Small joinery and cabinet shops cut veneered and coated boards that must leave the saw with clean edges on both faces. The same shops rip solid timber. They have one operator, little floor and a single-phase supply, and a large panel saw suits neither their room nor their money. They need a 10 inch sliding table saw with a scoring blade, side support for wide panels and a rip fence.

It works indoors in wood dust, some hours a day. Hardwood is fed by hand at about 5 m/min. It is a middle-priced machine: cost matters, but after accuracy and safety. We expect to sell 600 a year.

We are a woodworking machinery maker with machining, sheet metal, welding, painting and assembly. Foundries, extruders, moulders, platers, spring makers and the usual component dealers supply us.

| Need | Target or limit |
|---|---|
| Main blade | 254 mm, bore 15.875 mm, kerf 3.2 mm, 3600 to 4400 rpm |
| Scoring blade | 80 mm, bore 22 mm, 7200 to 8800 rpm |
| Blade tilt | 0 to 45° |
| Depth of cut | 70 mm upright, 45 mm at 45° |
| Panel cut in one pass | 1600 mm long |
| Rip width | 10 to 750 mm |
| Length stops | out to 1800 mm from the blade |
| Mitre cuts | to 45° either way |
| Panel weight | 45 kg, with up to 450 N on the outer edge of the side support |
| Riving knife | 3 to 8 mm behind the teeth |
| Table height | 820 to 900 mm |
| Floor space, parked, without hoses | 2.3 x 2.9 m |
| Net mass | 320 kg at most |
| Supply | 230 V single phase, 30 A breaker |
| Customer's dust hoses | 4 in (101.6 mm) and 2½ in (63.5 mm) |

## Design

**What the cuts demand**

Ripping 70 mm hardwood with a 3.2 mm kerf at 5 m/min removes 19 cm³/s. At roughly 120 J/cm³ that takes 2.2 kW. A 3.7 kW motor leaves a reserve, and its 19 A suits the 30 A breaker. At 3450 rpm it gives 10.2 N m.

The hardest static case is a heavy panel on the outer edge of the side support. I design for 500 N there.

**Tilting without moving the cut line**

The slider should run close beside the blade at every angle. A plain pivot pin would have to sit below the table, and at 45° the cut line moves sideways by as much as the pin lies deep: 65 mm for a pin 65 mm down. So the tilt axis lies in the table top, in the blade's middle plane. Two cast trunnions carry curved grooves about that line, and tongues on the cradle run in them. The slider's lip is 2 mm thick at its edge and bevelled below, which leaves 1.9 mm to the fully tilted teeth.

**Raising one blade while driving two**

A vertical slide would change the distance between motor and scorer over 80 mm of lift, and a belt could not follow. A second motor for the scorer would have to tilt too, and needs its own switchgear. Instead one cast bracket carries motor, arbor and idlers and swings 26° about the scorer's axis, so both belts keep their length.

Three V-belts drive the arbor at 3450 × 36/31 = 4000 rpm. The back of a 1.2 mm flat belt drives the scorer, which reverses it, at 3450 × 37.6/16.6 = 7800 rpm.

Height and tilt use self-locking Tr20x4 screws with handwheels. The height nut sits 302 mm from the pivot, so 26° takes 136 mm, or 34 turns. Tilt takes about 51. Adjustable nuts on the screws stop both movements.

**A slider that starts ahead of the guard**

The crosscut fence must begin in front of scorer and guard, so a 1600 mm cut needs more than 1600 mm of travel. The slider is 1600 mm long and travels 2145 mm. A longer base would spare it some overhang but would use up floor space.

Slider and base are aluminium extrusions with sixteen 12 mm balls between them. Balls on bare aluminium would dent it, so they run on hardened 100Cr6 strips set into the vees. Acetal cages follow at half speed.

**Holding up the far edge of a panel**

Hung from the slider alone, 500 N on the outer beam acts 729 mm from the middle of the ball rows. These are 114 mm apart, so the outer row would see 3.4 kN. A leg with a castor needs a flat floor. I use a swing arm hinged on the cabinet.

Its post stands between 664 and 1366 mm from the hinge as the slider runs, so the arm, which runs 98 mm to one side of the hinge, telescopes 706 mm. The arm's sliding beam is an 80 x 30 x 3 mm tube on four rollers. Fully out it overhangs 790 mm, and 500 N gives 395 N m on 11.1 cm³, or 35 MPa. At the hinge, 683 N m over bearings 201 mm apart gives 3.4 kN on each 6204. The 2.5 mm cabinet wall would flex under this, so a 6 mm doubler and a folded 3 mm brace back it.

**Tables within the mass limit**

The table beside the blade is ground cast iron, 713 x 403 mm with a 10 mm skin. Two wings in the same iron would weigh 50 kg in their skins alone. In 2 mm folded sheet the skins weigh 11 kg, which saves 39 kg of the 320 kg allowed. Iron table, spacers and cabinet add up to a working height of 854 mm.

**Fences**

The crosscut fence is a 60 mm square extrusion. A fixed one long enough for the stops would fill the shop, so its end draws out by 700 mm. It swings to 45°, and a mitre gauge with 45° each way serves the slider's T-slots. A fence free to slide forward would run into the blade, so two nuts screwed fast in its lower slot hold it on its pivot, with its tip 2.4 mm short of the cut.

The rip fence rides on a 40 mm square rail and locks with an eccentric. For narrow strips it is clamped on its side, where its 12 mm edge passes under the guard.

**Knife, guard and dust**

The 2.5 mm riving knife hangs from a carrier that turns on the arbor housing. A link keeps it level, so its gap to the teeth is the same at every height. It follows them to 2 mm below the blade's crown and only there steps back, by 90 mm, to carry the hood. Stepping back 15 mm below the crown would leave no knife close behind the teeth whenever the blade stands less than 15 mm above the table. The knife carries a clear hood, whose lower edge lies 27 mm above the blade's crown when it is level; the hood can be swung down towards the work. The hood takes the 2½ in hose. The cradle forms a chute, which a hose joins to the 4 in port. A switch behind the blade cover switches the motor off when the cover is opened.

**Making 600 a year**

Cradle, quadrants, trunnions and bracket are sand-cast iron: patterns suit this volume, and the curved guides are machined on solid metal. They need draft, root fillets and 2 to 4 mm of stock on most machined faces. Cabinet, covers and wings are laser-cut and folded. Long constant sections are extruded or sawn from tube. Shafts, pulleys and pins are turned. The two hood halves are moulded in polycarbonate, since they combine a hose port, bosses and a rounded shell.

Motor, switchgear, blades, belts, bearings, balls, knobs, feet and hoses are bought.

**Order of assembly**

The cabinet is welded and coated. Scorer, arbor bracket and motor are built aside and mounted on the cradle with belts, blades and knife. This unit is lowered in and bolted down by its trunnions, and the height and tilt screws and the chute's hose follow. Then come tables, rail and rip fence; swing arm; slider base, legs and switch; and slider, outrigger and crosscut fence. Mitre gauge, guard with its hose, and motor cover finish it.

**Check against the brief**

- Blades: bores as given, 4000 and 7800 rpm, within 3600 to 4400 and 7200 to 8800. Met.
- Clean edges: not shown yet. The scorer's two halves cut 3.2 mm, no wider than the main blade, so trial cuts in coated board must settle whether they need a shim.
- Tilt: 0 to 45°. Met.
- Depth: 79 mm upright and 55 mm at 45°, over the 70 and 45 mm asked. Met.
- Panel cut: the fence face runs from 409 mm ahead of the machine's middle to 1736 mm behind it, enough for 1690 mm, not only 1600, even where the cut ends under the blade's crown. Met.
- Rip width: 839 mm at most, above 750, met. The lower limit of 10 mm is met only with the fence laid flat; upright it stops 42 mm from the blade.
- Length stops: beyond 2000 mm, past the 1800 needed, with the fence drawn out. Met.
- Mitres: 45° each way on the gauge. Met. The crosscut fence must be moved to a second pivot hole for the other hand.
- Panel weight: at 500 N, for a limit of 450 N, the beam is lightly stressed, but sag of the whole arm is to be tested.
- Knife gap: 4 to 7 mm, between 3 and 8, up to 2 mm below the blade's crown. Met. The hood, open below and 44 mm wide inside, comes down over the knife.
- Table height: 854 mm, in the range of 820 to 900. Met.
- Floor space: 2.05 x 2.62 m with the crosscut fence's end pushed in, inside 2.3 x 2.9 m. Met.
- Mass: rated at 242 kg, while the pieces add up to an estimated 277 kg. Both are under the limit of 320 kg; to be weighed.
- Supply: 230 V and 19 A when running, met; whether the breaker holds at starting is to be tested.
- Hoses: the ports measure 101.6 and 63.5 mm outside, as the hoses' bores. Met.
- Wood dust: the bearings are sealed; how long the slider's ball tracks last is to be tested.
- Cost: not costed. The parts must be priced before release.

Two weak spots stay open. At either end of its travel the slider hangs more than a metre past its base, and its stiffness there is to be tested with a 45 kg panel; if it sags, base and ball cages must be longer. At 45° the crosscut fence ends some 80 mm from the blade, and how well it holds short pieces is to be tested; if they slip, its fixed nuts need a second place further back. One other has to go. The model that follows has no brake, so the blades coast to rest and the run-down time must be measured. If it is over 10 s, the motor needs a brake that stops both blades within that time, and the hold of both blades' nuts under braking is to be tested.

I won't release the saw with blades that run on for more than 10 s.

design.py (build123d, millimetres) builds the pieces and their assembly, and ends with product, the parts list, where each made piece names the folder of its shop programs. Its other words: bodies: what moves as one, the first standing still; joins: how the copies of a body hold; joints: a tree, each at 0 in the pose drawn; stops: copies that meet at the end of a range; loops: pins that close a linkage; couples: gears, screws, belts and cables; followers: pushed along until they touch; springs: their two ends; cables: drawn only; order: each copy with the way it comes from, and how far; show: about six seconds of the product at work; along: threaded on before the wire is fixed; planet: wheels on a carrier; pushed: stays until it is moved on; carries: the load of its use; yearly: how many are made in a year; spec: the ratings, loads, sizes and flows of such a product; turn: leaves its place by turning; drives: what moves each axis; tools: tool points with their payload; harnesses: wires and cables with their ends, holds and runs, cut to length. Part 1 of 9:

FILE: design.py
"""10 inch sliding table saw with scoring blade, outrigger and rip fence. Work is fed towards -x."""
import math
from functools import cache

from build123d import *


# ---- Cabinet. Datum: the middle of the plinth, on the floor
TABLE_Z = 854
CAB_X, CAB_Y, CAB_T = 296, 330, 2.5  # half length, half width, sheet
CAB_SEAM = 263  # where the end walls' returns meet front and back
PLINTH_OUT, PLINTH_IN, PLINTH_EDGE, PLINTH_H = 30, 20, 72, 101
FLOOR_T, ANCHOR_PAD, ANCHOR_D = 1.2, 60, 13
ANCHORS = [(i * (CAB_X - PLINTH_IN - ANCHOR_PAD / 2), k * (CAB_Y - PLINTH_IN - ANCHOR_PAD / 2)) for i in (-1, 1) for k in (-1, 1)]
LEDGE_Z, LEDGE_Y, PLATE_T = 690, -185, 6  # the step that carries the slider's base
CAB_TOP, CAB_STEP_Y, STEP_POST = 780, -77, (12, 120)
OVAL_T, SCALE_T, COVER_T = 3, 1, 1.5
BRACKET_Z, BRACKET_BOLT_X, JACK_Y = 674, 324, -255
PANEL_AT, PANEL_SIZE, PANEL_WINDOW, PANEL_T = (-12, 335), (410, 310), (284, 226), 4
PANEL_SCREWS = [(PANEL_AT[0] + i * 180, PANEL_AT[1] + k * 134) for i in (-1, 1) for k in (-1, 1)]
SLOT_R, SLOT_W, SLOT_ANGLES = 356, 64, (-36, 11)  # the height shaft's way through the end wall
GLAND_Y, GLAND_Z = -305, (516, 486, 455)
PORT_AT, PORT_D, PORT_L, SPOUT_D, SPOUT_L, SPOUT_T, SPOUT_FLANGE_T = (-70, 175), 101.6, 45, 76.2, 40, 1.5, 2  # 4 in dust port and 3 in spouts; a hose of 600 reaches at any tilt
HOOD_X, HOOD_DEPTH, HOOD_Z = 240, 122, (320, 772)  # motor cover
HOOD_SCREWS = [(i * 254, z) for i in (-1, 1) for z in (350, 545, 740)]
JBOX_AT, JBOX_SIZE = (238, 198), (98, 62, 126)
JBOX_OUTLET, JBOX_GLAND, JBOX_EARTH = (0, 26), (0, 33), (-22, 50)
JBOX_POLES, JBOX_STRIP_Y, JBOX_STRIP_Z = {"L": 12, "N": 0, "PE": -12, "frame": -24}, (26, 44), (-18, 0)  # the last two are bridged
JBOX_LID_SCREWS = [(i * 36, k * 50) for i in (-1, 1) for k in (-1, 1)]
CABLE_D = {20: 14, 16: 5.6}  # what the M20 and M16 glands grip: 10/3 SJT cord, and the control cord
LEG_X, LEG_Y, LEG_FOOT_Z, SOLE_T, TUBE_T = (-670, 879), -212, 42, 8, 2
SWITCH_X, SWITCH_BACK_Y, SWITCH_Z, SWITCH_BRACKET_T = 693, -172, 476, 2.5

# ---- Fixed tables. Datum: the table top above the cabinet's middle
TABLE_X, TABLE_Y, TABLE_H, TABLE_T, SKIRT_T = (-375, 338), (17, 420), 50, 10, 15
THROAT_X, THROAT_Y, STRIP_T = (-262, 199), (27, 54), 4
STRIP_SCREWS = [(x, 42) for x in (-224, -104, 16, 136)]
TABLE_FEET = [(i * 255, y) for i in (-1, 1) for y in (178, 305)]
REAR_WING_L, SIDE_WING_W, WING_T = 528, 670, 2
STIFFENER_L, STIFFENER_SIZE, STIFFENER_T = 500, (30, 16), 1.5
REAR_WING_BOLTS, SIDE_WING_BOLTS, WING_BOLT_Z = (70, 228, 366), (-300, -112, 112, 290), -30
REAR_WING_JACKS, SIDE_WING_JACKS, WING_JACK_Z, WING_CORNER = (100, 336), (-268, 0, 258), -41, (25, 44)  # levelling screws; leg and height of the corners
RAIL_X, RAIL_Z, RAIL_SIZE, RAIL_T, RAIL_Y = 413, -33, 40, 4, (45, 1125)
RAIL_BOLTS, RAIL_BOLT_Z = (110, 370, 640, 1020), -39
SCALE_SCREWS, SCALE_SCREW_Z = (150, 580, 980), -18
RIP_Y, RIP_X, RIP_H, RIP_W = 790, (-440, 447), 110, 36
RIP_RANGE = (-725, 72)  # 839 between blade and fence at most
SADDLE_X, SADDLE_L, SADDLE_Z, RIP_ARM = (380, 457), 150, (3, 34, 40), (-20, 50)  # underside of the arm, parting and top; the arm's end and width
RIP_CAM_D, RIP_THROW, RIP_CAM_W, RIP_LEVER_L, RIP_LEVER_DROOP, RIP_OPEN, RIP_PAST = 26, 1, 39, 76, 30, 80, 6
RIP_CAM, RIP_CAM_Y = (RAIL_X + (RAIL_SIZE + RIP_CAM_D) / 2 + RIP_THROW, -39), SADDLE_L / 2
RIP_CLAMPS, RIP_SLOT, RIP_SLOT_Z, RIP_ROLLER = (40, 300), (9, 3, 17, 12), 13, (25, 13)
HOSE_D, HOSE_BORE, HOSE_RIB, HOSE_PITCH = 65, 63.5, 4, 11  # 2-1/2 in hose
HOSE_REST, HOSE_REST_T, HOSE_REST_BOLTS = (885, 228), 5, (990, 1050)

# ---- Slider. Datum as for the tables
BASE_X, BASE_BOTTOM, BASE_TOP, BASE_FLOOR = (-700, 930), LEDGE_Z - TABLE_Z, -71, -84
SLIDER_X, SLIDER_Y, SLIDER_CEILING = (-968, 632), (-302, 14), -58
SLIDER_RANGE = (-800, 1345)  # fully forward, it frees the blade for changing; fully back, the crosscut fence stands ahead of scorer and guard
T_SLOTS, SIDE_SLOT_Z = (-228, -114), -27
RACE_Y, RACE_Z, BALL_D, RACE_GAP = (-264, -150), -82, 12, 4
RACE_W, RACE_T, RACE_BEVEL = 6, 1.5, 30  # two dovetailed strips in each vee
BALL_SPIN = math.degrees(math.sqrt(2) / BALL_D)  # for each millimetre of the slider, in 90 degree races
CAGE_L, CAGE_T, CAGE_CORE, BALLS, BALL_PITCH, FELT_X, FELT_T, FELT_H = 510, 3, 7, 8, 66, 245, 6, 14
POCKET_D, POCKET_FLOOR, POCKET_LIP = BALL_D + 0.4, 2.5, BALL_D - 0.8
CAGE_X, CAGE_STOPS, CAGE_STOP_SEAT = -29, [(x, RACE_Z) for x in (-693, 909)], 4.95
SLIDER_RIBS, SLIDER_RIB_T = (-186, -234), 7  # in the ceiling, for screws
BUFFER_D, END_BUFFER_L, END_BUFFER_Z, DOG_SIZE, BUFFER_BLOCK = 20, 32, 10.5, (40, 16, 24), (52, 16, 20)
END_BUFFERS = list(zip((-612, 460), SLIDER_RIBS, (1, -1)))  # their faces, and the way these look
DOGS = [(x - end + side * DOG_SIZE[0] / 2, y) for (x, y, side), end in zip(END_BUFFERS, SLIDER_RANGE)]
BASE_PORTS, SLIDER_PORTS, PORT_THREAD, END_PLATE_T, SLIDER_PLATE_T = [(-207, -100), (-207, -135)], [(-228, -30), (-171, -30), (-90, -11)], 12, 2, 3
BASE_SLOT, SIDE_SLOT, NUT_T = (11, 5, 24, 14), (12.3, 4, 24, 14), 8  # mouth, lip, width and depth
PULL_AT, PULL_SPAN, PULL_ANGLE, PULL_T = (720, -211), 104, 48, 4
PULL_PLATE_SCREWS = [(x, y) for x in (575, 612) for y in SLIDER_RIBS]
LOCK_PIN, CATCH_T, PUSH_X = (654, -168), 4, 600

# ---- Outrigger and crosscut fence. Datum as for the tables
RIGGER_X, RIGGER_L, RIGGER_Y, RIGGER_TOP = -764, 532, (-936, -322), -3  # middle, length, axes of the two beams
RIGGER_SIDES = (RIGGER_X - RIGGER_L / 2 + 20, RIGGER_X + RIGGER_L / 2 - 20)
RIGGER_KEYS, KEY_SCREWS = (-139, 139), [(i * 63, 0) for i in (-1, 0, 1)]
RIGGER_PLUGS = [x + u for x in RIGGER_KEYS for u, _ in KEY_SCREWS]
MITRE_SLOT_Y, SUPPORT_Y, SUPPORT_X = -631, -776, (-1038, 162)
SQUARE_STOP, SQUARE_LINK, SQUARE_LINK_T = (-878, -20), 44, 8
FENCE_X, FENCE_SIZE, FENCE_Y, FENCE_END_L = -966, 60, (-1317, -59), 178  # its tip just clears the blade
FENCE_PULL, FENCE_KNOB_Y = 700, -1277
FLIP_Y, FLIP_PIVOT_Z, FLIP_R, FLIP_T, FLIP_HUB = (-536, -1293), 78, 79, 15, 12
FENCE_SLOT, SLOT_NUT_L, EXTENSION_SIZE, EXTENSION_T, FENCE_SHELF_T = (9, 4, 17, 11.8), 26, 30, 2.5, 2.5
STRIP_THREADS = [(-38, 0), (38, 0)]  # of the nut strips inside thin tubes
END_SCREWS = [(0, FENCE_END_L / 2 + u) for u, _ in STRIP_THREADS]

# ---- Swing arm. Datum: its pivot, on the floor, x along the arm
ARM_PIVOT, ARM_OFFSET, ARM_X, ARM_Z, ARM_W = (-370, -272), -98, (-35, 618), (201, 416), 46
ARM_T, ARM_LIP, ARM_COVER_T, ARM_END_T, HUB_W, HUB_T, HUB_PLATE_T = 2.5, 21, 2, 3, 64, 3, 20
POST_RUN = (ARM_PIVOT[0] - RIGGER_X, ARM_PIVOT[1] - RIGGER_Y[0])
ARM_REACH = math.sqrt(POST_RUN[0] ** 2 + POST_RUN[1] ** 2 - ARM_OFFSET ** 2)
ARM_ANGLE = math.degrees(math.atan2(*POST_RUN) + math.atan2(ARM_OFFSET, ARM_REACH))
ARM_FACE, ARM_BACK = ARM_OFFSET + ARM_W / 2, ARM_OFFSET - ARM_W / 2
BEAM_Z, BEAM_L, BEAM_T, BEAM_NOSE, ROLLER_R = 310, 1072, 3, 34, 24
ROLLERS = [(x, BEAM_Z + side * (40 + ROLLER_R)) for x, side in ((530, 1), (358, 1), (573, -1), (409, -1))]
ROLLER_HALF, ROLLER_TREAD, ROLLER_THROW = 17, 15.2, 0.5
ROLLER_PINS = [ROLLERS[0], *((x - ROLLER_THROW, z) for x, z in ROLLERS[1:])]
ARM_BUFFER = (84, 250)
ARM_COVER_SCREWS = [(x, z) for x in (10, 250, 470) for z in (ARM_Z[0] + 13, ARM_Z[1] - 13)]
BLOCK_H, BLOCK_REACH, ARM_WASHER_T, COLLAR_D, COLLAR_H = 25, -CAB_X - ARM_PIVOT[0], 2, 44, 22
PIVOT_BLOCKS = (ARM_Z[0] - ARM_WASHER_T - BLOCK_H, ARM_Z[1] + ARM_WASHER_T)  # their undersides
POST_Z, POST_FOOT_T, POST_PLATE_T = 437, 20, 4

# ---- Mitre gauge. Datum: its pivot, on the slider's top
MITRE_X, MITRE_POST, MITRE_FACE, MITRE_SIZE, MITRE_Y = 490, 58, -22, 35, (-518, 122)
MITRE_R, MITRE_T, MITRE_BACK, MITRE_SWING, MITRE_SET_SCREW = 90, 14, MITRE_FACE + 10.5, 45, (-100, 0)
MITRE_SCREWS, MITRE_STOP_Y, CLAMP_POST_H, CLAMP_REACH, CLAMP_Z = (-95, 95), -425, 152, 151, 112
INDEX_X, INDEX_SIZE, INDEX_SCREWS = (92, 140), (25, 16), [(104, -3.5), (128, -3.5)]
INDEX_PIN, INDEX_SPRING, INDEX_COIL, INDEX_PULL = (5.5, 7), (106, 134), (8, 0.7), 8

# ---- Saw unit. Datum: the tilt axis, where the blade's middle plane meets the table top
BLADE_Y, TILT = 21, 45
BLADE_D, BLADE_T, KERF, BLADE_BORE, BLADE_TEETH = 254, 2.2, 3.2, 15.875, 40  # 10 in blade, 5/8 in bore
SCORER_D, SCORER_T, SCORER_BORE, SCORER_TEETH = 80, 1.4, 22, 12  # each of two halves
ARBOR, SCORER, MOTOR = (-40, -48), (144, -40), (-100, -183)  # the arbor bracket swings about the scorer's axis
DROP, SUNK = 26, 21  # degrees of the bracket from full height: to below the table, and as it stands. Its sizes are given at full height
TRUNNION_X, TRUNNION_W, TRUNNION_R, GROOVE_R, GROOVE_DEPTH = 234, 32, (65, 100), (74, 87), 11
TRUNNION_BOLT_X, TRUNNION_BOLTS = TRUNNION_X + 18, (-83, 115)
CRADLE_X, CRADLE_WEB, CHUTE_Y, CHUTE_Z = 223, (27, 34), -12, -302
QUADRANT_X, TONGUE_X, TONGUE_ANGLES = TRUNNION_X - 0.2, TRUNNION_X + GROOVE_DEPTH - 1, (-104, -26)
QUADRANT_SCREWS, QUADRANT_DOWELS = [(10, z) for z in (-118, -160, -202)], [(10, z) for z in (-139, -181)]
BRACKET_WEB, BRACKET_PAD, PIVOT_LUG = (75, 88), 74, (130, 158)
HOUSING, HOUSING_D, ARBOR_BEARINGS, PRELOAD_T = (8.7, 72), 55, (15, 56), 0.8  # the bearings' front faces
SCORER_HOUSING, SCORER_BEARINGS, SCORER_BOSS = (11, 50), (15, 38), (6, 35)
GIB_Y, GIB_R, GIB_ANGLES, GIB_T = (35, 44.1), (221, 236, 253), (179, 213), 5  # track and seat; lip, step and back
MOTOR_FACE, MOTOR_SPIGOT, MOTOR_KEY, MOTOR_PLATE_T, MOTOR_BOLTS = 120, 95, (8, 40, -45), 8, [(16, -90), (24, -234)]
VEE_Y, VEE_W, MOTOR_PULLEY_R, ARBOR_PULLEY_R = (80, 91, 102), 9.5, 36, 31
FLAT_Y, FLAT_T, FLAT_DRIVE_R, SCORER_PULLEY_R, IDLER_R, CROWN = (54, 69), 1.2, 37, 16, 18, 0.3  # 3450 to 7800 rpm
IDLERS, IDLER_BEARING = [(106.5, -33.5), (179, -55)], (57.5, 65.5)  # they wrap the belt 122 degrees round the scorer's pulley
TENSIONER, TENSIONER_Y, TENSIONER_PINS, TENSION_SPRING_Y = (77.5, -33.5), 89, [(42, -33.5), (42, -85.5)], 101
SCORER_PIVOT, SCORER_SCREW_X, SCORER_SCREW_Y, SCORER_TAIL_Z, SCORER_LEDGE_Z = (64, -54), 196, (90, 114), (-116, -102), -140
ALIGN_HOLE, ALIGN_THROW, SCORER_TURNS = (100, 120), 1, 3
ECCENTRIC = (ALIGN_HOLE[0], ALIGN_HOLE[1] - BLADE_Y)
SHELF_T, SHELF_Y, SHELF_SCREWS = 12, (78, 126), [(y, SCORER_LEDGE_Z - 6) for y in (88, 116)]
FORK_T, FORK_SCREWS = 4, [(SCORER_SCREW_X, y) for y in (80, 100)]
LINK_DROP, LINK_T, KNIFE_T, KNIFE_BOLT, KNIFE_DOWEL = 90, 5, 2.5, (-189, -76), (-189, -96)
KNIFE_SEAT_T, KNIFE_JACKS = 15, [(KNIFE_BOLT[0] + i * 12, z) for i in (-1, 1) for z in (-62, -104)]
CARRIER_Y, CARRIER_T, CARRIER_EYE, CARRIER_RING_T = KNIFE_T / 2 + KNIFE_SEAT_T, 8, 68, 1
COVER_Y, COVER_X, COVER_TOP, COVER_HINGE_Z, COVER_HINGES = -36, (-221, 221), -55, -186, (-142, 142)
BOND_SCREW, BOND_STUD = (31, -170), (-193, 400)  # the earth wire's ends on the rear quadrant and the pivot's brace
LIMIT_AT, LIMIT_SCREWS = (-QUADRANT_X - 8, -160), [(-16, -170), (-16, -150)]  # the blade cover's switch
CHUTE_SCREWS, SPOUT_AT = [(130, -253), (-14, -288), (-204, -270)], (-110, 5)
OUTLET_X, SPOUT_BOX = [SPOUT_AT[0] + i * 55 for i in (-1, 1)], (120, 80, 25)  # the chute's outlet has the area of the hose
SPOUT_SCREWS = [(SPOUT_AT[0] + i * 68, SPOUT_AT[1]) for i in (-1, 1)]
SCREW_D, LEAD = 20, 4  # Tr20x4 screws for height and tilt
HEIGHT_Y, HEIGHT_Z, HEIGHT_NUT_X, HEIGHT_SWIVEL_X, POINTER_TIP = 56, -340, 175, 264, (41, -265)  # the nut as it stands
TILT_X, TILT_Z, TILT_NUT_Y, TILT_SWIVEL_Y = 235, -258, 80, -326
SWIVEL, SWIVEL_SEAT, SWIVEL_GAP = 32, (18, 29), 18  # block, and where its spigot runs, from the screw's axis
SWIVEL_BORE, THRUST_FACE, END_PLAY = 15, 15.5, 0.2  # of the two swivel bearings: their milled faces from the middle, and the screw's play on them
WHEEL_D, WHEEL_RIM, WHEEL_HUB, WHEEL_CRANK = 160, (60, 88), (52, 100), 54  # along the screw, from its swivel
CRANKS = {"height": 108, "tilt": -80}  # where the handles stand
GUARD_PIVOT, GUARD_HALF, GUARD_T, GUARD_SCREWS = (-185, 52), 25, 3, [(132, 92), (192, 176)]
GUARD_PORT, GUARD_PORT_LEAN, GUARD_CUFF, GUARD_TIES = (-58, 105), 15, 44, [(120, 56), (28, 134)]
NOSE_AT, NOSE_SLOPE, NOSE_L, NOSE_T = (217, 192), -44, 115, 2
DRAFT, STOCK = 1.2, 2  # of castings: degrees, and metal left on faces that are machined
TICK_DEPTH = 0.3
EDGE_BREAK = 0.5  # the chamfer on cut edges that a hand meets

X, Y, Z = Vector(1, 0, 0), Vector(0, 1, 0), Vector(0, 0, 1)
AXES = {"x": X, "y": Y, "z": Z}
ADD, CUT, KEEP = Mode.ADD, Mode.SUBTRACT, Mode.INTERSECT


# ---- Features. Sketch coordinates are (y, z) across "x", (x, z) across "y" and (x, y) across "z"
def polar(radius, angle, centre=(0, 0)):
    return centre[0] + radius * math.cos(math.radians(angle)), centre[1] + radius * math.sin(math.radians(angle))


def swung(point, angle, centre=(0, 0)):
    u, v = point[0] - centre[0], point[1] - centre[1]
    return polar(math.hypot(u, v), math.degrees(math.atan2(v, u)) + angle, centre)


def across(axis, at):
    return {"x": Plane.YZ.offset(at), "y": Plane.XZ.offset(-at), "z": Plane.XY.offset(at)}[axis]


def pull(sketch, axis, start, end, mode):
    extrude(sketch.sketch, amount=end - start, dir=AXES[axis], mode=mode)


def outline(corners):
    """A face from corners (u, v), or (u, v, radius) where they are rounded."""
    if sum(a[0] * b[1] - b[0] * a[1] for a, b in zip(corners, [*corners[1:], corners[0]])) < 0:
        corners = corners[::-1]
    points, turns = [Vector(*c[:2]) for c in corners], []
    for k, corner in enumerate(corners):
        here = points[k]
        if len(corner) == 2 or not corner[2]:
            turns.append([here])
            continue
        back, ahead = (points[k - 1] - here).normalized(), (points[(k + 1) % len(points)] - here).normalized()
        half = math.acos(back.dot(ahead)) / 2
        reach, rise = corner[2] / math.tan(half), corner[2] / math.sin(half) - corner[2]
        turns.append([here + back * reach, here + (back + ahead).normalized() * rise, here + ahead * reach])
    edges = []
    for turn, following in zip(turns, [*turns[1:], turns[0]]):
        if len(turn) == 3:
            edges.append(Edge.make_three_point_arc(*turn))
        if (turn[-1] - following[0]).length > 1e-6:
            edges.append(Edge.make_line(turn[-1], following[0]))
    return Face(Wire(edges))


def oblong(u0, u1, v0, v1, radius=0):
    return [(u0, v0, radius), (u1, v0, radius), (u1, v1, radius), (u0, v1, radius)]


def centred(width, height, radius=0, at=(0, 0)):
    return oblong(at[0] - width / 2, at[0] + width / 2, at[1] - height / 2, at[1] + height / 2, radius)


def both_halves(corners):
    return [*corners, *((-u, *rest) for u, *rest in corners[::-1])]


def tee(at, angle, mouth, lip, width, depth):
    """A T-slot that opens at a point and goes in along the angle."""
    half = [(-1, mouth / 2), (lip, mouth / 2), (lip, width / 2), (depth, width / 2)]
    return [swung((at[0] + u, at[1] + v), angle, at) for u, v in half + [(u, -v) for u, v in half[::-1]]]


def prism(axis, corners, start, end, mode=ADD):
    face = outline(corners)
    with BuildSketch(across(axis, start)) as sketch:
        add(face)
    pull(sketch, axis, start, end, mode)


def block(x0, x1, y0, y1, z0, z1, mode=ADD):
    prism("z", oblong(x0, x1, y0, y1), z0, z1, mode)


def boss(axis, centres, d, start, end, mode=ADD):
    with BuildSketch(across(axis, start)) as sketch:
        with Locations(*(centres if isinstance(centres, list) else [centres])):
            Circle(d / 2)
    pull(sketch, axis, start, end, mode)


def holes(axis, centres, d, start, end):
    boss(axis, centres, d, start, end, CUT)


def hexagon(flats, start, end, mode=ADD):
    prism("z", [polar(flats / math.sqrt(3), 60 * k) for k in range(6)], start, end, mode)


def slot(axis, a, b, width, start, end, mode=CUT):
    with BuildSketch(across(axis, start)) as sketch:
        with Locations(((a[0] + b[0]) / 2, (a[1] + b[1]) / 2)):
            SlotCenterToCenter(math.dist(a, b), width, rotation=math.degrees(math.atan2(b[1] - a[1], b[0] - a[0])))
    pull(sketch, axis, start, end, mode)


def disc(centre, d):
    return Face(Wire.make_circle(d / 2, Plane((*centre, 0))))


def band(centre, radii, angles, round_ends=False):
    """A face between two arcs."""
    r0, r1 = radii
    edges = [Edge.make_three_point_arc(*(polar(r, a, centre) for a in (angles[0], sum(angles) / 2, angles[1]))) for r in radii]
    for a, side in zip(angles, (-90, 90)):
        inner, outer, tip = polar(r0, a, centre), polar(r1, a, centre), polar((r1 - r0) / 2, a + side, polar((r0 + r1) / 2, a, centre))
        edges.append(Edge.make_three_point_arc(inner, tip, outer) if round_ends else Edge.make_line(inner, outer))
    face = Face(Wire(edges))
    return face if face.normal_at().Z > 0 else -face


def slab(axis, shape, start, end, draft=0, edge=0):
    """A solid from a face or corners. With draft it narrows from start to end, where edge rounds it."""
    face, way = across(axis, start) * (outline(shape) if isinstance(shape, list) else shape.face()), AXES[axis] * (end - start)
    solid = Solid.extrude(face, way)
    if not draft:
        return solid
    sides = [f for f in solid.faces() if abs(f.normal_at().dot(AXES[axis])) < 0.5]
    solid = solid.draft(sides, Plane(AXES[axis] * start, z_dir=way), draft)
    return solid.fillet(edge, solid.faces().sort_by(Axis((0, 0, 0), way))[-1].edges()) if edge else solid


def drafted(axis, shape, start, end, mode=ADD, edge=0, draft=DRAFT):
    add(slab(axis, shape, start, end, draft, edge), mode=mode)


def roots(part, axis, level, side):
    """The edges at which bosses and ribs rise from a wall, on that side of it."""
    up = AXES[axis] * side
    walls = [f for f in part.faces().filter_by(Plane(AXES[axis], z_dir=up)) if abs(f.center().dot(AXES[axis]) - level) < 1e-4 and f.normal_at().dot(up) > 0]
    rising = {edge for f in part.faces() if f.center().dot(up) > side * level + 0.1 for edge in f.edges()}
    return [edge for wall in walls for edge in wall.edges() if edge in rising]


def inside_corners(part):
    """The sharp edges at which two faces meet in a hollow."""
    meeting = {}
    for face in part.faces():
        for edge in face.edges():
            meeting.setdefault(edge, []).append(face.normal_at(edge @ 0.5))
    return [edge for edge, (a, *b) in meeting.items() if b and a.dot(b[0]) < 0.95 and part.is_inside(edge @ 0.5 + 0.2 * (a - b[0]))]


def rib(axis, shape, start, end, within=None, root=3, edge=0, draft=DRAFT):
    """A drafted rib or boss with a fillet at its root; where it runs off its wall, the solid within trims it."""
    side = math.copysign(1, end - start)
    ground = slab(axis, centred(2000, 2000), start, start - side)
    solid = (slab(axis, shape, start, end, draft, edge) + ground).solid()
    solid = solid.fillet(root, roots(solid, axis, start, side)) - ground
    add(solid & within if within else solid)


def sector(axis, centre, radii, angles, start, end, mode=ADD, round_ends=False):
    extrude(across(axis, start) * band(centre, radii, angles, round_ends), amount=end - start, dir=AXES[axis], mode=mode)


def turned(profile, mode=ADD, at=(0, 0)):
    """Revolves corners (radius, z) about an upright axis."""
    face = outline(profile)
    with BuildSketch(Plane((*at, 0), x_dir=X, z_dir=-Y)) as sketch:
        add(face)
    revolve(sketch.sketch, Axis((*at, 0), Z), mode=mode)


def broken(corners, edge):
    """Anticlockwise corners, with a chamfer on each that stands out."""
    result = []
    for before, here, after in zip([corners[-1], *corners], corners, [*corners[1:], corners[0]]):
        back, ahead = Vector(*before) - Vector(*here), Vector(*after) - Vector(*here)
        size = min(edge, back.length / 4, ahead.length / 4)
        result += [tuple(Vector(*here) + way.normalized() * size)[:2] for way in (back, ahead)] if size and ahead.cross(back).Z > 0 else [here]
    return result


def stepped(start, *steps, bore=0, edge=0):
    """A shaft or bush along z: each step is (diameter, the z at which it ends); edge is the lead-in on its corners."""
    profile = [(bore / 2, start)]
    for d, end in steps:
        profile += [(d / 2, profile[-1][1]), (d / 2, end)]
    profile.append((bore / 2, steps[-1][1]))
    turned(broken(profile, edge) if bore or not edge else [profile[0], *broken(profile, edge)[2:-2], profile[-1]])


def relief_width(pitch):
    return math.ceil(3.2 * pitch) / 2


def thread_ends(d, shoulder, tip, pitch=None):
    """The relief at a thread's shoulder and the chamfer at its tip, along z."""
    pitch, way = pitch or PITCH[d], math.copysign(1, tip - shoulder)
    depth, width = round(0.7 * pitch, 1), relief_width(pitch)
    turned(oblong(d / 2 - depth, d / 2, shoulder, shoulder + way * width), CUT)
    turned([(d / 2 - depth, tip), (d / 2, tip - way * depth), (d / 2, tip)], CUT)


def drilled(axis, centres, d, start, end):
    """Blind holes that end in the drill's point."""
    holes(axis, centres, d, start, end)
    for at in centres if isinstance(centres, list) else [centres]:
        add(Solid.make_cone(d / 2, 0, 0.3 * d, Plane(across(axis, end).from_local_coords(at), z_dir=AXES[axis] * (end - start))), mode=CUT)


def tapped(axis, centres, d, start, end):
    """Blind threads; the core hole goes two pitches further."""
    drilled(axis, centres, CORE[d], start, end + math.copysign(2 * PITCH[d], end - start))
    holes(axis, centres, d, start, end)


def countersunk(axis, centres, d, head, start, end):
    holes(axis, centres, d, start, end)
    for at in centres:
        add(Solid.make_cone(head / 2, 0, head / 2, Plane(across(axis, start).from_local_coords(at), z_dir=AXES[axis] * (end - start))), mode=CUT)


def socket(flats, mouth, floor, at=(0, 0)):
    """A broached hexagon along z, with room for the chips."""
    drilled("z", at, flats, mouth, floor + math.copysign(1, floor - mouth))
    prism("z", [polar(flats / math.sqrt(3), 60 * k, at) for k in range(6)], mouth, floor, CUT)


def folded(axis, line, t, start, end, mode=ADD):
    """Sheet bent along a line, with its thickness to the left and an inside radius of one thickness."""
    ways = [(Vector(*b) - Vector(*a)).normalized() for a, b in zip(line, line[1:])]
    near, far = [], []
    for point, a, b in zip(line, [ways[0], *ways], [*ways, ways[-1]]):
        shift, bend = Z.cross(a + b) * (t / (1 + a.dot(b))), a.cross(b).Z
        radii = (0, 0) if abs(bend) < 1e-9 else (2 * t, t) if bend > 0 else (t, 2 * t)
        near.append((*point, radii[0]))
        far.append((point[0] + shift.X, point[1] + shift.Y, radii[1]))
    prism(axis, near + far[::-1], start, end, mode)


def pan(length, width, depth, t):
    """A sheet with its top at z = 0 and four edges folded down."""
    for axis, a, b in (("x", width / 2, length / 2), ("y", length / 2, width / 2)):
        folded(axis, [(a, -depth), (a, 0), (-a, 0), (-a, -depth)], t, 2 * t - b, b - 2 * t)


def tube(axis, width, height, wall, start, end, at=(0, 0)):
    prism(axis, centred(width, height, 1.5 * wall, at), start, end)
    prism(axis, centred(width - 2 * wall, height - 2 * wall, wall / 2, at), start, end, CUT)


def extruded(axis, corners, hollows, start, end, ports=(), d=None):
    """An aluminium profile less its cells and slots, with corners eased for the die. Each port is (place, the way it opens), for a thread d."""
    shapes = [(outline(corners), ADD), *((outline(hollow) if isinstance(hollow, list) else hollow, CUT) for hollow in hollows)]
    for at, angle in ports:
        shapes += [(disc(at, 2.2 * d), ADD), (disc(at, CORE[d]), CUT), (outline([at, *(polar(1.3 * d, angle + side, at) for side in (-30, 30))]), CUT)]
    with BuildSketch(across(axis, start)) as sketch:
        for shape, mode in shapes:
            add(shape, mode=mode)
        ends = {}
        for edge in sketch.edges().filter_by(GeomType.LINE).filter_by(lambda edge: edge.length > 1.9):
            for vertex in edge.vertices():
                ends.setdefault(vertex, []).append(edge)
        fillet([vertex for vertex, edges in ends.items() if len(edges) == 2], 0.4)
    pull(sketch, axis, start, end, ADD)


def plate_nut(length, width, t, d, places=(0, 0)):
    prism("z", centred(length, width, 2), 0, t)
    holes("z", places, d, 0, t)


def rule(u, zero, way, first, count):
    """Marks along the second coordinate at each 10 from its zero, longer at each 50."""
    return [(u, zero + way * mm, 7 if mm % 50 else 13, 0) for mm in range(first, first + 10 * count, 10)]


def ticks(axis, marks, start, end):
    """Engraved graduations: each mark is (u, v, length, angle)."""
    with BuildSketch(across(axis, start)) as sketch:
        for length in {m[2] for m in marks}:
            with Locations(*(Location((u, v), angle) for u, v, long, angle in marks if long == length)):
                Rectangle(length, 0.6, align=(Align.MIN, Align.CENTER))
    pull(sketch, axis, start, end, CUT)


O = (0, 0)


# ---- Standard parts
PITCH = {4: 0.7, 5: 0.8, 6: 1, 8: 1.25, 10: 1.5, 12: 1.75, 16: 2, 20: 2.5}
CORE = {4: 3.3, 5: 4.2, 6: 5, 8: 6.8, 10: 8.5, 12: 10.2, 16: 14, 20: 17.5}
FLATS = {4: 7, 5: 8, 6: 10, 8: 13, 10: 16, 12: 18, 16: 24, 20: 30}
BEARINGS = {"6004": (20, 27, 42, 12), "6002": (15, 20.4, 32, 9), "6001": (12, 17.1, 28, 8), "6204": (20, 28.6, 47, 14)}  # 2RS: sealed, greased for life
PRESS, SEAT = 0.015, 0.01  # of a bearing in its housing; of its seat on a shaft (k5)
CIRCLIPS = {12: (11.5, 1), 55: (52, 2), 28: (29.4, 1.2), 32: (33.7, 1.2), 42: (44.5, 1.75)}  # DIN 471 and 472: groove, thickness
SINKS, END_WASHER_T = {5: 11.3, 6: 13.5, 8: 18}, 3
WELD_NUTS = {5: (10, 4), 8: (14, 6.5)}  # DIN 929: flats, height
WASHERS = {5: (5.3, 10, 1), 6: (6.4, 12, 1.6), 8: (8.4, 16, 1.6), 10: (10.5, 20, 2)}
SPRING_WASHERS = {5: (5.1, 9.2, 1.2), 6: (6.1, 11.8, 1.6), 8: (8.1, 14.8, 2), 10: (10.2, 18.1, 2.2)}  # DIN 127 B
KEY_HEIGHTS, KEY_DEPTHS = {4: 4, 5: 5, 6: 6, 8: 7}, {4: (2.5, 1.8), 5: (3, 2.3), 6: (3.5, 2.8), 8: (4, 3.3)}  # DIN 6885, by width; depths in shaft and hub


@cache
def make_cap_screw(d, length):
    with BuildPart() as p:
        stepped(-length, (d, 0), ({4: 7, 5: 8.5, 6: 10, 8: 13, 10: 16}[d], d))
        hexagon({4: 3, 5: 4, 6: 5, 8: 6, 10: 8}[d], 0.45 * d, d, CUT)
    return p.part


@cache
def make_button_screw(d, length):
    r, h = {4: 3.8, 5: 4.75, 6: 5.25, 8: 7}[d], 0.55 * d
    with BuildPart() as p:
        turned([(0, -length), (d / 2, -length), (d / 2, 0), (r, 0), (r, 0.15 * h), (0.9 * r, 0.4 * h), (0.45 * r, h), (0, h)])
        hexagon({4: 2.5, 5: 3, 6: 4, 8: 5}[d], 0.3 * h, h, CUT)
    return p.part


@cache
def make_countersunk_screw(d, length):
    with BuildPart() as p:
        turned([(0, -length), (d / 2, -length), (d / 2, -0.62 * d), (1.12 * d, 0), (0, 0)])
        hexagon(0.6 * d, -0.4 * d, 0, CUT)
    return p.part


@cache
def make_hex_bolt(d, length):
    with BuildPart() as p:
        boss("z", O, d, -length, 0)
        hexagon(FLATS[d], 0, {6: 4, 8: 5.3, 10: 6.4}[d])
    return p.part


@cache
def make_set_screw(d, length):
    with BuildPart() as p:
        boss("z", O, d, -length, 0)
        hexagon(d / 2, -d / 2, 0, CUT)
    return p.part


@cache
def make_stud(d, length):
    with BuildPart() as p:
        boss("z", O, d, -length, 0)
    return p.part


@cache
def make_nut(d):
    with BuildPart() as p:
        hexagon(FLATS[d], 0, {4: 3.2, 5: 4.7, 6: 5.2, 8: 6.8, 10: 8.4, 12: 10.8, 16: 14.8}[d])
        holes("z", O, d, 0, d)
    return p.part


@cache
def make_thin_nut(d):
    with BuildPart() as p:
        hexagon(FLATS[d], 0, d / 2)
        holes("z", O, d, 0, d)
    return p.part


@cache
def make_lock_nut(d):
    with BuildPart() as p:
        hexagon(FLATS[d], 0, 0.85 * d)
        boss("z", O, 1.4 * d, 0, 1.15 * d)
        holes("z", O, d, 0, 2 * d)
    return p.part


@cache
def make_washer(d):
    with BuildPart() as p:
        bore, outside, t = WASHERS[d]
        stepped(0, (outside, t), bore=bore)
    return p.part


@cache
def make_spring_washer(d):
    """Split, and drawn pressed flat."""
    with BuildPart() as p:
        bore, outside, t = SPRING_WASHERS[d]
        stepped(0, (outside, t), bore=bore)
        block(0, outside, -t / 4, t / 4, 0, t, CUT)
    return p.part


SERRATED_T = 0.5


@cache
def make_serrated_washer(d):
    """Its teeth bite through paint; drawn pressed flat."""
    with BuildPart() as p:
        prism("z", [polar(d - k % 2, 18 * k) for k in range(20)], 0, SERRATED_T)
        holes("z", O, d + 0.3, 0, SERRATED_T)
    return p.part


@cache
def make_weld_nut(d):
    with BuildPart() as p:
        flats, height = WELD_NUTS[d]
        hexagon(flats, 0, height)
        holes("z", O, d, 0, height)
    return p.part


@cache
def make_wave_washer(d):
    with BuildPart() as p:
        stepped(0, (WASHERS[d][1], 0.5), bore=WASHERS[d][0])
    return p.part


@cache
def make_dowel(d, length):
    with BuildPart() as p:
        stepped(0, (d, length), edge=d / 10)
    return p.part


@cache
def make_slotted_screw(d, length):
    with BuildPart() as p:
        turned([(0, -length), (d / 2, -length), (d / 2, 0), (d, 0), (d, 0.6 * d, 0.3 * d), (0, 0.6 * d)])
        block(-d, d, -d / 8, d / 8, 0.35 * d, d, CUT)
    return p.part


@cache
def make_tapping_screw(d, length):
    with BuildPart() as p:
        turned([(0, -length), (0.1 * d, -length), (d / 2, 0.8 * d - length), (d / 2, 0), (0.95 * d, 0), (0.95 * d, 0.83 * d, 0.4 * d), (0, 0.83 * d)])
        for size in ((d, 1), (1, d)):
            prism("z", centred(*size), 0.3 * d, d, CUT)
    return p.part


@cache
def make_bore_circlip(d):
    with BuildPart() as p:
        groove, t = CIRCLIPS[d]
        boss("z", O, groove, 0, t)
        holes("z", (0.02 * d, 0), 0.89 * d, 0, t)
        boss("z", [polar(0.445 * d, side * 22) for side in (-1, 1)], 0.13 * d, 0, t)
        holes("z", [polar(0.445 * d, side * 22) for side in (-1, 1)], 2, 0, t)
        block(0, d, -0.11 * d, 0.11 * d, 0, t, CUT)
    return p.part


@cache
def make_shaft_circlip(d):
    with BuildPart() as p:
        groove, t = CIRCLIPS[d]
        eyes = [(groove / 2 + 1.6 * t, side * 2.1 * t) for side in (-1, 1)]
        boss("z", (-0.4 * t, 0), groove + 3.6 * t, 0, t)
        boss("z", eyes, 3.2 * t, 0, t)
        holes("z", O, groove, 0, t)
        holes("z", eyes, 1.3 * t, 0, t)
        block(0, d, -0.7 * t, 0.7 * t, 0, t, CUT)
    return p.part


@cache
def make_inner_ring(code):
    bore, split, _, width = BEARINGS[code]
    with BuildPart() as p:
        stepped(0, (split, width), bore=bore)
    return p.part


@cache
def make_outer_ring(code):
    _, split, outside, width = BEARINGS[code]
    with BuildPart() as p:
        stepped(0, (outside, width), bore=split + 0.1)
    return p.part


@cache
def make_key(size, length):
    """DIN 6885 A, lying along z and standing along x."""
    with BuildPart() as p:
        slot("x", (0, size / 2), (0, length - size / 2), size, 0, KEY_HEIGHTS[size], ADD)
    return p.part


def keyseat(d, size, length, start):
    slot("x", (0, start + size / 2), (0, start + length - size / 2), size, d / 2 - KEY_DEPTHS[size][0], d)


def keyway(d, size, start, end):
    block(0, d / 2 + KEY_DEPTHS[size][1], -size / 2, size / 2, start, end, CUT)


def star(d, lobes, start):
    turned([(0, start), (d / 2, start, 2), (d / 2, start + 14, 4), (d / 4, start + 18), (0, start + 18)])
    holes("z", [polar(0.59 * d, 360 * k / lobes) for k in range(lobes)], 0.3 * d, start, start + 18)


@cache
def make_star_knob(size, d, length):
    with BuildPart() as p:
        stepped(-length, (d, 0), (22, 16))
        star(size, 8, 16)
    return p.part


@cache
def make_clamp_lever(d, length):
    with BuildPart() as p:
        stepped(-length, (d, 0), (16, 10), (22, 34), (10, 39))
        prism("y", [(6, 18), (40, 34, 30), (74, 40, 3), (74, 51, 4), (38, 46, 40), (6, 33)], -6, 6)
    return p.part


@cache
def make_gland(d):
    with BuildPart() as p:
        stepped(-8, (d, 0), (d + 1, 9), (d + 5, 24), (d, 29))
        hexagon(d + 4, 0, 5)
        holes("z", O, CABLE_D[d], -8, 29)
    return p.part


@cache
def make_tie_mount():
    with BuildPart() as p:
        prism("z", centred(28, 28, 3), 0, 1.5)
        block(-5, 5, -4, 4, 0, 5.5)
        block(-3, 3, -4, 4, 1.5, 4, CUT)
    return p.part


@cache
def make_gland_nut(d):
    with BuildPart() as p:
        hexagon(d + 5, 0, 5)
        holes("z", O, d, 0, 5)
    return p.part


CAP_GRIP = 0.08  # by which an insert's ribs are larger than its tube


@cache
def make_tube_cap(width, height, wall=TUBE_T):
    with BuildPart() as p:
        prism("z", centred(width, height, 1.5 * wall), 0, 3)
        prism("z", centred(width - 2 * wall + CAP_GRIP, height - 2 * wall + CAP_GRIP, 1.5), -10, 0)
        prism("z", centred(width - 2 * wall - 4, height - 2 * wall - 4, 1), -10, 0, CUT)
    return p.part


# ---- Cabinet
def plinth_strip(half, lap):
    """One side of the plinth along x, with the cabinet's wall at y = 0. Foot and slope are mitred; the upright laps its neighbour or butts on it."""
    edge, top, bend = Vector(0, PLINTH_OUT, PLINTH_EDGE), Vector(0, 1.8, PLINTH_H - 1), half + PLINTH_OUT - 2 * CAB_T
    folded("x", [(-PLINTH_IN, 0), (PLINTH_OUT, 0), (edge.Y, edge.Z), (top.Y, top.Z)], CAB_T, -bend, bend)
    block(-bend - CAB_T - lap, bend + CAB_T + lap, PLINTH_OUT - CAB_T, PLINTH_OUT, 2 * CAB_T, PLINTH_EDGE - CAB_T)
    down = (edge - top).normalized()
    for side in (-1, 1):
        prism("z", [(side * (half - PLINTH_IN), -PLINTH_IN), (side * bend, -PLINTH_IN), (side * bend, bend - half)], 0, CAB_T, CUT)
        mitre = outline([(side * half, 0), (side * bend, 0), (side * bend, (bend - half) / down.Y)])
        extrude(Plane(top, x_dir=X, z_dir=X.cross(down)) * mitre, amount=CAB_T + 1, both=True, mode=CUT)


@cache
def make_plinth_front():
    with BuildPart() as p:
        plinth_strip(CAB_X, CAB_T)
    return p.part


@cache
def make_plinth_end():
    with BuildPart() as p:
        plinth_strip(CAB_Y, 0)
    return p.part


@cache
def make_cabinet_floor():  # lies on the plinth's feet and keeps the dust in
    with BuildPart() as p:
        prism("z", centred(2 * (CAB_X - CAB_T) - 1, 2 * (CAB_Y - CAB_T) - 1, 5), 0, FLOOR_T)
        holes("z", ANCHORS, ANCHOR_D, 0, FLOOR_T)
    return p.part


@cache
def make_anchor_pad():  # ties a corner of the plinth, and takes an M12 bolt into pallet or ground
    with BuildPart() as p:
        prism("z", centred(ANCHOR_PAD, ANCHOR_PAD, 5), 0, CAB_T)
        holes("z", O, ANCHOR_D, 0, CAB_T)
    return p.part


def end_wall(side):
    line = [(side * CAB_SEAM, -CAB_Y), (side * CAB_X, -CAB_Y), (side * CAB_X, CAB_Y), (side * CAB_SEAM, CAB_Y)]
    folded("z", line[::side], CAB_T, CAB_T, CAB_TOP - PLATE_T)
    block(-CAB_X, CAB_X, -CAB_Y, CAB_STEP_Y, LEDGE_Z - PLATE_T, CAB_TOP, CUT)


TILT_AXIS = (BLADE_Y, TABLE_Z)
TILT_SWIVEL = (BLADE_Y + TILT_SWIVEL_Y, TABLE_Z + TILT_Z)
TILT_WINDOW = oblong(TILT_X - 21, TILT_X + 36, TILT_SWIVEL[1] - 19, TILT_SWIVEL[1] + 19, 3)  # behind the handwheel; the tilt screw comes out through it
PIVOT_BOLTS = [(ARM_PIVOT[1] + i * 14, z + BLOCK_H / 2) for z in PIVOT_BLOCKS for i in (-1, 1)]
GLAND_D, GLAND_RANGES = (20, 20, 16), {20: "10 to 14.5", 16: "4 to 8"}


@cache
def make_infeed_wall():
    with BuildPart() as p:
        end_wall(1)
        sector("x", TILT_AXIS, (SLOT_R - SLOT_W / 2, SLOT_R + SLOT_W / 2), [a - 90 for a in SLOT_ANGLES], CAB_X - 5, CAB_X, CUT, True)
        holes("x", TILT_SWIVEL, 16.5, CAB_X - 5, CAB_X)
        prism("y", TILT_WINDOW, -CAB_Y, CAB_T - CAB_Y, CUT)
        for z, d in zip(GLAND_Z, GLAND_D):
            holes("x", (GLAND_Y, z), d + 0.5, CAB_X - 5, CAB_X)
    return p.part


@cache
def make_outfeed_wall():
    with BuildPart() as p:
        end_wall(-1)
        holes("x", PORT_AT, SPOUT_D - 2 * SPOUT_T, -CAB_X, 5 - CAB_X)
        holes("x", PIVOT_BOLTS, 11, -CAB_X, 5 - CAB_X)
    return p.part


@cache
def make_front_wall():
    with BuildPart() as p:
        block(-CAB_SEAM, CAB_SEAM, 0, CAB_T, CAB_T, LEDGE_Z - PLATE_T)
        prism("y", TILT_WINDOW, 0, CAB_T, CUT)
        holes("y", PANEL_SCREWS, 5.5, 0, CAB_T)
    return p.part


JBOX_HOLES = [(16, 50), (0, -45)]
JBOX_SCREWS = [(JBOX_AT[0] + x, JBOX_AT[1] + z) for x, z in JBOX_HOLES]


@cache
def make_back_wall():
    with BuildPart() as p:
        block(-CAB_SEAM, CAB_SEAM, -CAB_T, 0, CAB_T, CAB_TOP - PLATE_T)
        prism("y", oblong(10 - HOOD_X, HOOD_X - 10, HOOD_Z[0] + 15, CAB_TOP + 30, 20), -CAB_T, 0, CUT)
        holes("y", HOOD_SCREWS + JBOX_SCREWS, 7, -CAB_T, 0)
        holes("y", (JBOX_AT[0] + JBOX_OUTLET[0], JBOX_AT[1] + JBOX_OUTLET[1]), 20.5, -CAB_T, 0)
    return p.part


@cache
def make_ledge():
    with BuildPart() as p:
        prism("z", oblong(-CAB_X, CAB_X, -CAB_Y, LEDGE_Y, 5), -PLATE_T, 0)
    return p.part


@cache
def make_top_rail():
    """Lies on an end wall, with pads for a trunnion and the table."""
    inner = CAB_X - 18
    with BuildPart() as p:
        prism("z", [(TRUNNION_X, CAB_STEP_Y, 8), (CAB_X, CAB_STEP_Y, 8), (CAB_X, CAB_Y, 5), (TRUNNION_X, CAB_Y), (TRUNNION_X, 121), (inner, 121, 2), (inner, -51, 2), (TRUNNION_X, -51)], -PLATE_T / 2, PLATE_T / 2)
        holes("z", [(TRUNNION_BOLT_X, BLADE_Y + y) for y in TRUNNION_BOLTS], 10.5, -PLATE_T, PLATE_T)
        holes("z", TABLE_FEET[2:], 11, -PLATE_T, PLATE_T)
    return p.part


@cache
def make_step_post():
    """Stiffens the upright edge of an end wall."""
    with BuildPart() as p:
        side, length = STEP_POST
        block(-side / 2, side / 2, 0, side, 0, length)
    return p.part


@cache
def make_base_bracket():
    with BuildPart() as p:
        prism("z", [(CAB_X, 5 - CAB_Y), (CAB_X + 52, 5 - CAB_Y, 6), (CAB_X + 52, -165, 6), (CAB_X, -165)], -PLATE_T / 2, PLATE_T / 2)
        holes("z", (BRACKET_BOLT_X, LEG_Y), 9, -PLATE_T, PLATE_T)
        holes("z", (BRACKET_BOLT_X, JACK_Y), 8, -PLATE_T, PLATE_T)
    return p.part


BRACE_Z, BRACE_T, BRACE_ENDS = (130, 480), 3, [(CAB_T - CAB_X, -209), (-224, CAB_T - CAB_Y)]


@cache
def make_pivot_brace():  # closes the cabinet's corner behind the swing arm into a three-sided post
    (x0, y0), (x1, y1) = BRACE_ENDS
    along = Vector(x1 - x0, y1 - y0).normalized()
    with BuildPart() as p:
        folded("z", [(x0, y0 + 30), *BRACE_ENDS, (x1 + 20, y1)], BRACE_T, *BRACE_Z)
        with BuildSketch(Plane((x0, y0, 0), x_dir=along, z_dir=along.cross(Z))):  # a socket reaches the pivot's bolts through these
            with Locations(*((74, z + BLOCK_H / 2) for z in PIVOT_BLOCKS)):
                RectangleRounded(70, 30, 12)
        extrude(amount=BRACE_T + 1, both=True, mode=CUT)
    return p.part

@cache
def make_pivot_doubler():  # spreads the swing arm's load over the wall
    with BuildPart() as p:
        prism("x", oblong(ARM_PIVOT[1] - 50, ARM_PIVOT[1] + 50, *BRACE_Z, 5), 0, PLATE_T)
        holes("x", PIVOT_BOLTS, 11, 0, PLATE_T)
    return p.part


@cache
def make_swivel_socket():
    with BuildPart() as p:
        stepped(SWIVEL / 2 + SWIVEL_GAP, (32, CAB_X - CAB_T - TILT_X), bore=16, edge=0.5)
    return p.part


@cache
def make_dust_port():  # takes a 4 in hose
    with BuildPart() as p:
        stepped(0, (PORT_D, PORT_L), bore=PORT_D - 2 * SPOUT_T)
    return p.part


@cache
def make_spout():  # takes the 3 in hose
    with BuildPart() as p:
        stepped(0, (SPOUT_D, SPOUT_L), bore=SPOUT_D - 2 * SPOUT_T)
    return p.part


@cache
def make_spout_flange():
    with BuildPart() as p:
        prism("z", centred(154, 86, 8, SPOUT_AT), -SPOUT_FLANGE_T, 0)
        prism("z", oblong(*OUTLET_X, CHUTE_Y, CRADLE_WEB[0], 3), -SPOUT_FLANGE_T, 0, CUT)
        holes("z", SPOUT_SCREWS, 5.5, -SPOUT_FLANGE_T, 0)
    return p.part


@cache
def make_spout_box():  # leads from the chute's long outlet to the round spout
    length, width, height = SPOUT_BOX
    with BuildPart() as p:
        tube("z", length, width, TUBE_T, 0, height)
    return p.part


@cache
def make_spout_plate():
    with BuildPart() as p:
        prism("z", centred(*SPOUT_BOX[:2], 3), 0, SPOUT_FLANGE_T)
        holes("z", O, SPOUT_D - 2 * SPOUT_T, 0, SPOUT_FLANGE_T)
    return p.part


CUFF_L, CUFF_T = 26, 1.5


@cache
def make_hose_cuff(bore):
    with BuildPart() as p:
        stepped(0, (bore + 2 * CUFF_T, CUFF_L), bore=bore)
    return p.part


@cache
def make_hose_clamp(bore):
    with BuildPart() as p:
        r = bore / 2 + CUFF_T
        stepped(0, (2 * r + 1.4, 9), bore=2 * r)
        prism("y", oblong(r + 0.2, r + 10, -1, 10, 3), -9, 9)
        prism("y", [polar(4, 60 * k, (r + 5.5, 4.5)) for k in range(6)], 9, 15)
    return p.part


PANEL_EDGES = centred(*PANEL_SIZE, 6, PANEL_AT), centred(*PANEL_WINDOW, 28, PANEL_AT)  # outline and window


@cache
def make_front_panel():
    with BuildPart() as p:
        prism("y", PANEL_EDGES[0], -PANEL_T, 0)
        prism("y", PANEL_EDGES[1], -PANEL_T, 0, CUT)
        chamfer(p.edges().group_by(Axis.Y)[0], EDGE_BREAK)
    return p.part


@cache
def make_oval_plate():
    with BuildPart() as p:
        with BuildSketch():
            Ellipse(122, 59)
        extrude(amount=OVAL_T)
    return p.part


TILT_ZERO = math.degrees(math.atan2(*POINTER_TIP[::-1]))
TILT_MARKS = [(*polar(278, TILT_ZERO - a), 8 if a % 5 else 16, TILT_ZERO - a + 180) for a in range(TILT + 1)]


@cache
def make_tilt_scale():
    with BuildPart() as p:
        sector("x", O, (245, 280), (TILT_ZERO - TILT - 2, TILT_ZERO + 3), 0, SCALE_T)
        ticks("x", TILT_MARKS, SCALE_T - 0.3, SCALE_T)
    return p.part


@cache
def make_motor_cover():
    with BuildPart() as p:
        t, x, (z0, z1) = COVER_T, HOOD_X - COVER_T, HOOD_Z
        folded("z", [(-HOOD_X - 23, 0), (-x, 0), (-x, HOOD_DEPTH - t), (x, HOOD_DEPTH - t), (x, 0), (HOOD_X + 23, 0)], t, z0 + 2 * t, z1 - 2 * t)
        folded("x", [(0, z0), (HOOD_DEPTH, z0), (HOOD_DEPTH, z1), (0, z1)], t, t - x, x - t)
        holes("y", HOOD_SCREWS, 5.5, 0, t)
        with BuildSketch(across("y", HOOD_DEPTH)):  # air for the motor's fan
            with Locations((0, 600)), GridLocations(130, 22, 3, 9):
                SlotOverall(100, 6)
        extrude(amount=t, mode=CUT)
    return p.part


STRIP_POSTS = [(x, sum(JBOX_STRIP_Z) / 2) for x in (-35, 23)]
ENTRY = 0.5  # the funnel at a terminal's mouth


def terminals(places, y, front, width, set_back=5):
    """Screw terminals. Each place is (x, z of the mouth, the way it faces); the wire lies at y, and its screw is reached from the front."""
    back = math.copysign(1, y - front)
    for x, z, side in places:
        block(x - width / 2, x + width / 2, y - 5, y + 5, z, z - side * ENTRY, CUT)
        holes("y", (x, z - side * set_back), 0.6 * width, front, front + back * 1.5)
        prism("y", centred(0.5 * width, 0.8, 0, (x, z - side * set_back)), front, front + back * 2.5, CUT)


@cache
def make_junction_box():
    w, d, h = JBOX_SIZE
    with BuildPart() as p:
        prism("y", centred(w, h, 5), 0, d - 4)
        prism("y", centred(w - 5, h - 5, 3), 3, d, CUT)
        holes("y", JBOX_HOLES, 5.5, 0, 3)
        holes("y", JBOX_OUTLET, 30, 0, 3)
        holes("y", JBOX_EARTH, 16, 0, 3)
        holes("z", JBOX_GLAND, 20.5, -h / 2, 3 - h / 2)
        for posts, top in ((STRIP_POSTS, JBOX_STRIP_Y[0]), (JBOX_LID_SCREWS, d - 3)):
            boss("y", posts, 9, 3, top)
            holes("y", posts, 4, top - 12, top)
    return p.part


@cache
def make_terminal_strip():
    (y0, y1), (z0, z1), poles = JBOX_STRIP_Y, JBOX_STRIP_Z, JBOX_POLES.values()
    with BuildPart() as p:
        slot("y", *STRIP_POSTS, 10, y0, y0 + 3, ADD)
        block(min(poles), max(poles), y0, y1 - 6, z0, z1)
        for x in poles:
            prism("z", oblong(x - 5.5, x + 5.5, y0, y1, 1.5), z0, z1)
        terminals([(x, z, side) for x in poles for z, side in ((z0, -1), (z1, 1))], JBOX_GLAND[1], y1, 8)
        holes("y", STRIP_POSTS, 4.5, y0, y0 + 3)
    return p.part


@cache
def make_junction_box_lid():
    w, d, h = JBOX_SIZE
    with BuildPart() as p:
        prism("y", centred(w, h, 5), d - 4, d)
        prism("y", centred(w - 5, h - 5, 3), d - 10, d - 4)
        prism("y", centred(w - 9, h - 9, 2), d - 10, d - 3, CUT)
        holes("y", JBOX_LID_SCREWS, 4.5, d - 3, d)
    return p.part


# ---- Legs, slider's base and switch
LEG_SCREWS, LEG_TOP_T = (36, 68), 10


@cache
def make_leg():
    with BuildPart() as p:
        tube("z", 40, 80, TUBE_T, 0, LEDGE_Z - LEG_TOP_T - LEG_FOOT_Z - SOLE_T)
    return p.part


@cache
def make_leg_top():
    with BuildPart() as p:
        prism("z", [(x, y, 3) for y, x in both_halves([(41, -21), (41, 44), (22, 84)])], -LEG_TOP_T, 0)
        holes("z", [(x, 0) for x in LEG_SCREWS], 9, -LEG_TOP_T, 0)
    return p.part


@cache
def make_leg_sole():
    with BuildPart() as p:
        prism("z", centred(40, 80, 3), 0, SOLE_T)
        holes("z", O, 12, 0, SOLE_T)
    return p.part


@cache
def make_levelling_foot():
    with BuildPart() as p:
        turned([(0, 0), (21, 0), (21, 5), (14, 22), (6, 22), (6, 75), (0, 75)])
    return p.part


@cache
def make_base_nut():
    with BuildPart() as p:
        plate_nut(28, 23, NUT_T, 8)
    return p.part


@cache
def make_base_spacer():
    with BuildPart() as p:
        stepped(0, (22, LEDGE_Z - BRACKET_Z), bore=9, edge=0.5)
    return p.part


def race_section(top=BALL_D / 2):
    """A race strip, from its back up to this far from the balls' centres."""
    back = BALL_D / 2 + RACE_T
    half = RACE_W / 2 - (back - top) * math.tan(math.radians(RACE_BEVEL))
    return [(top, -half), (back, -RACE_W / 2), (back, RACE_W / 2), (top, half)]


def vee(y, side):
    """The groove with the seats of two race strips, from its lower edge to its upper, beside the balls at y."""
    land = BALL_D / 2 + 0.2
    apex = land * math.sqrt(2)
    upper = [*(swung(corner, 45) for corner in race_section(land)), (RACE_GAP / 2, apex - RACE_GAP / 2)]
    return [(y + side * u, RACE_Z + v) for u, v in [*((u, -v) for u, v in upper[::-1]), (apex, 0), *upper]]
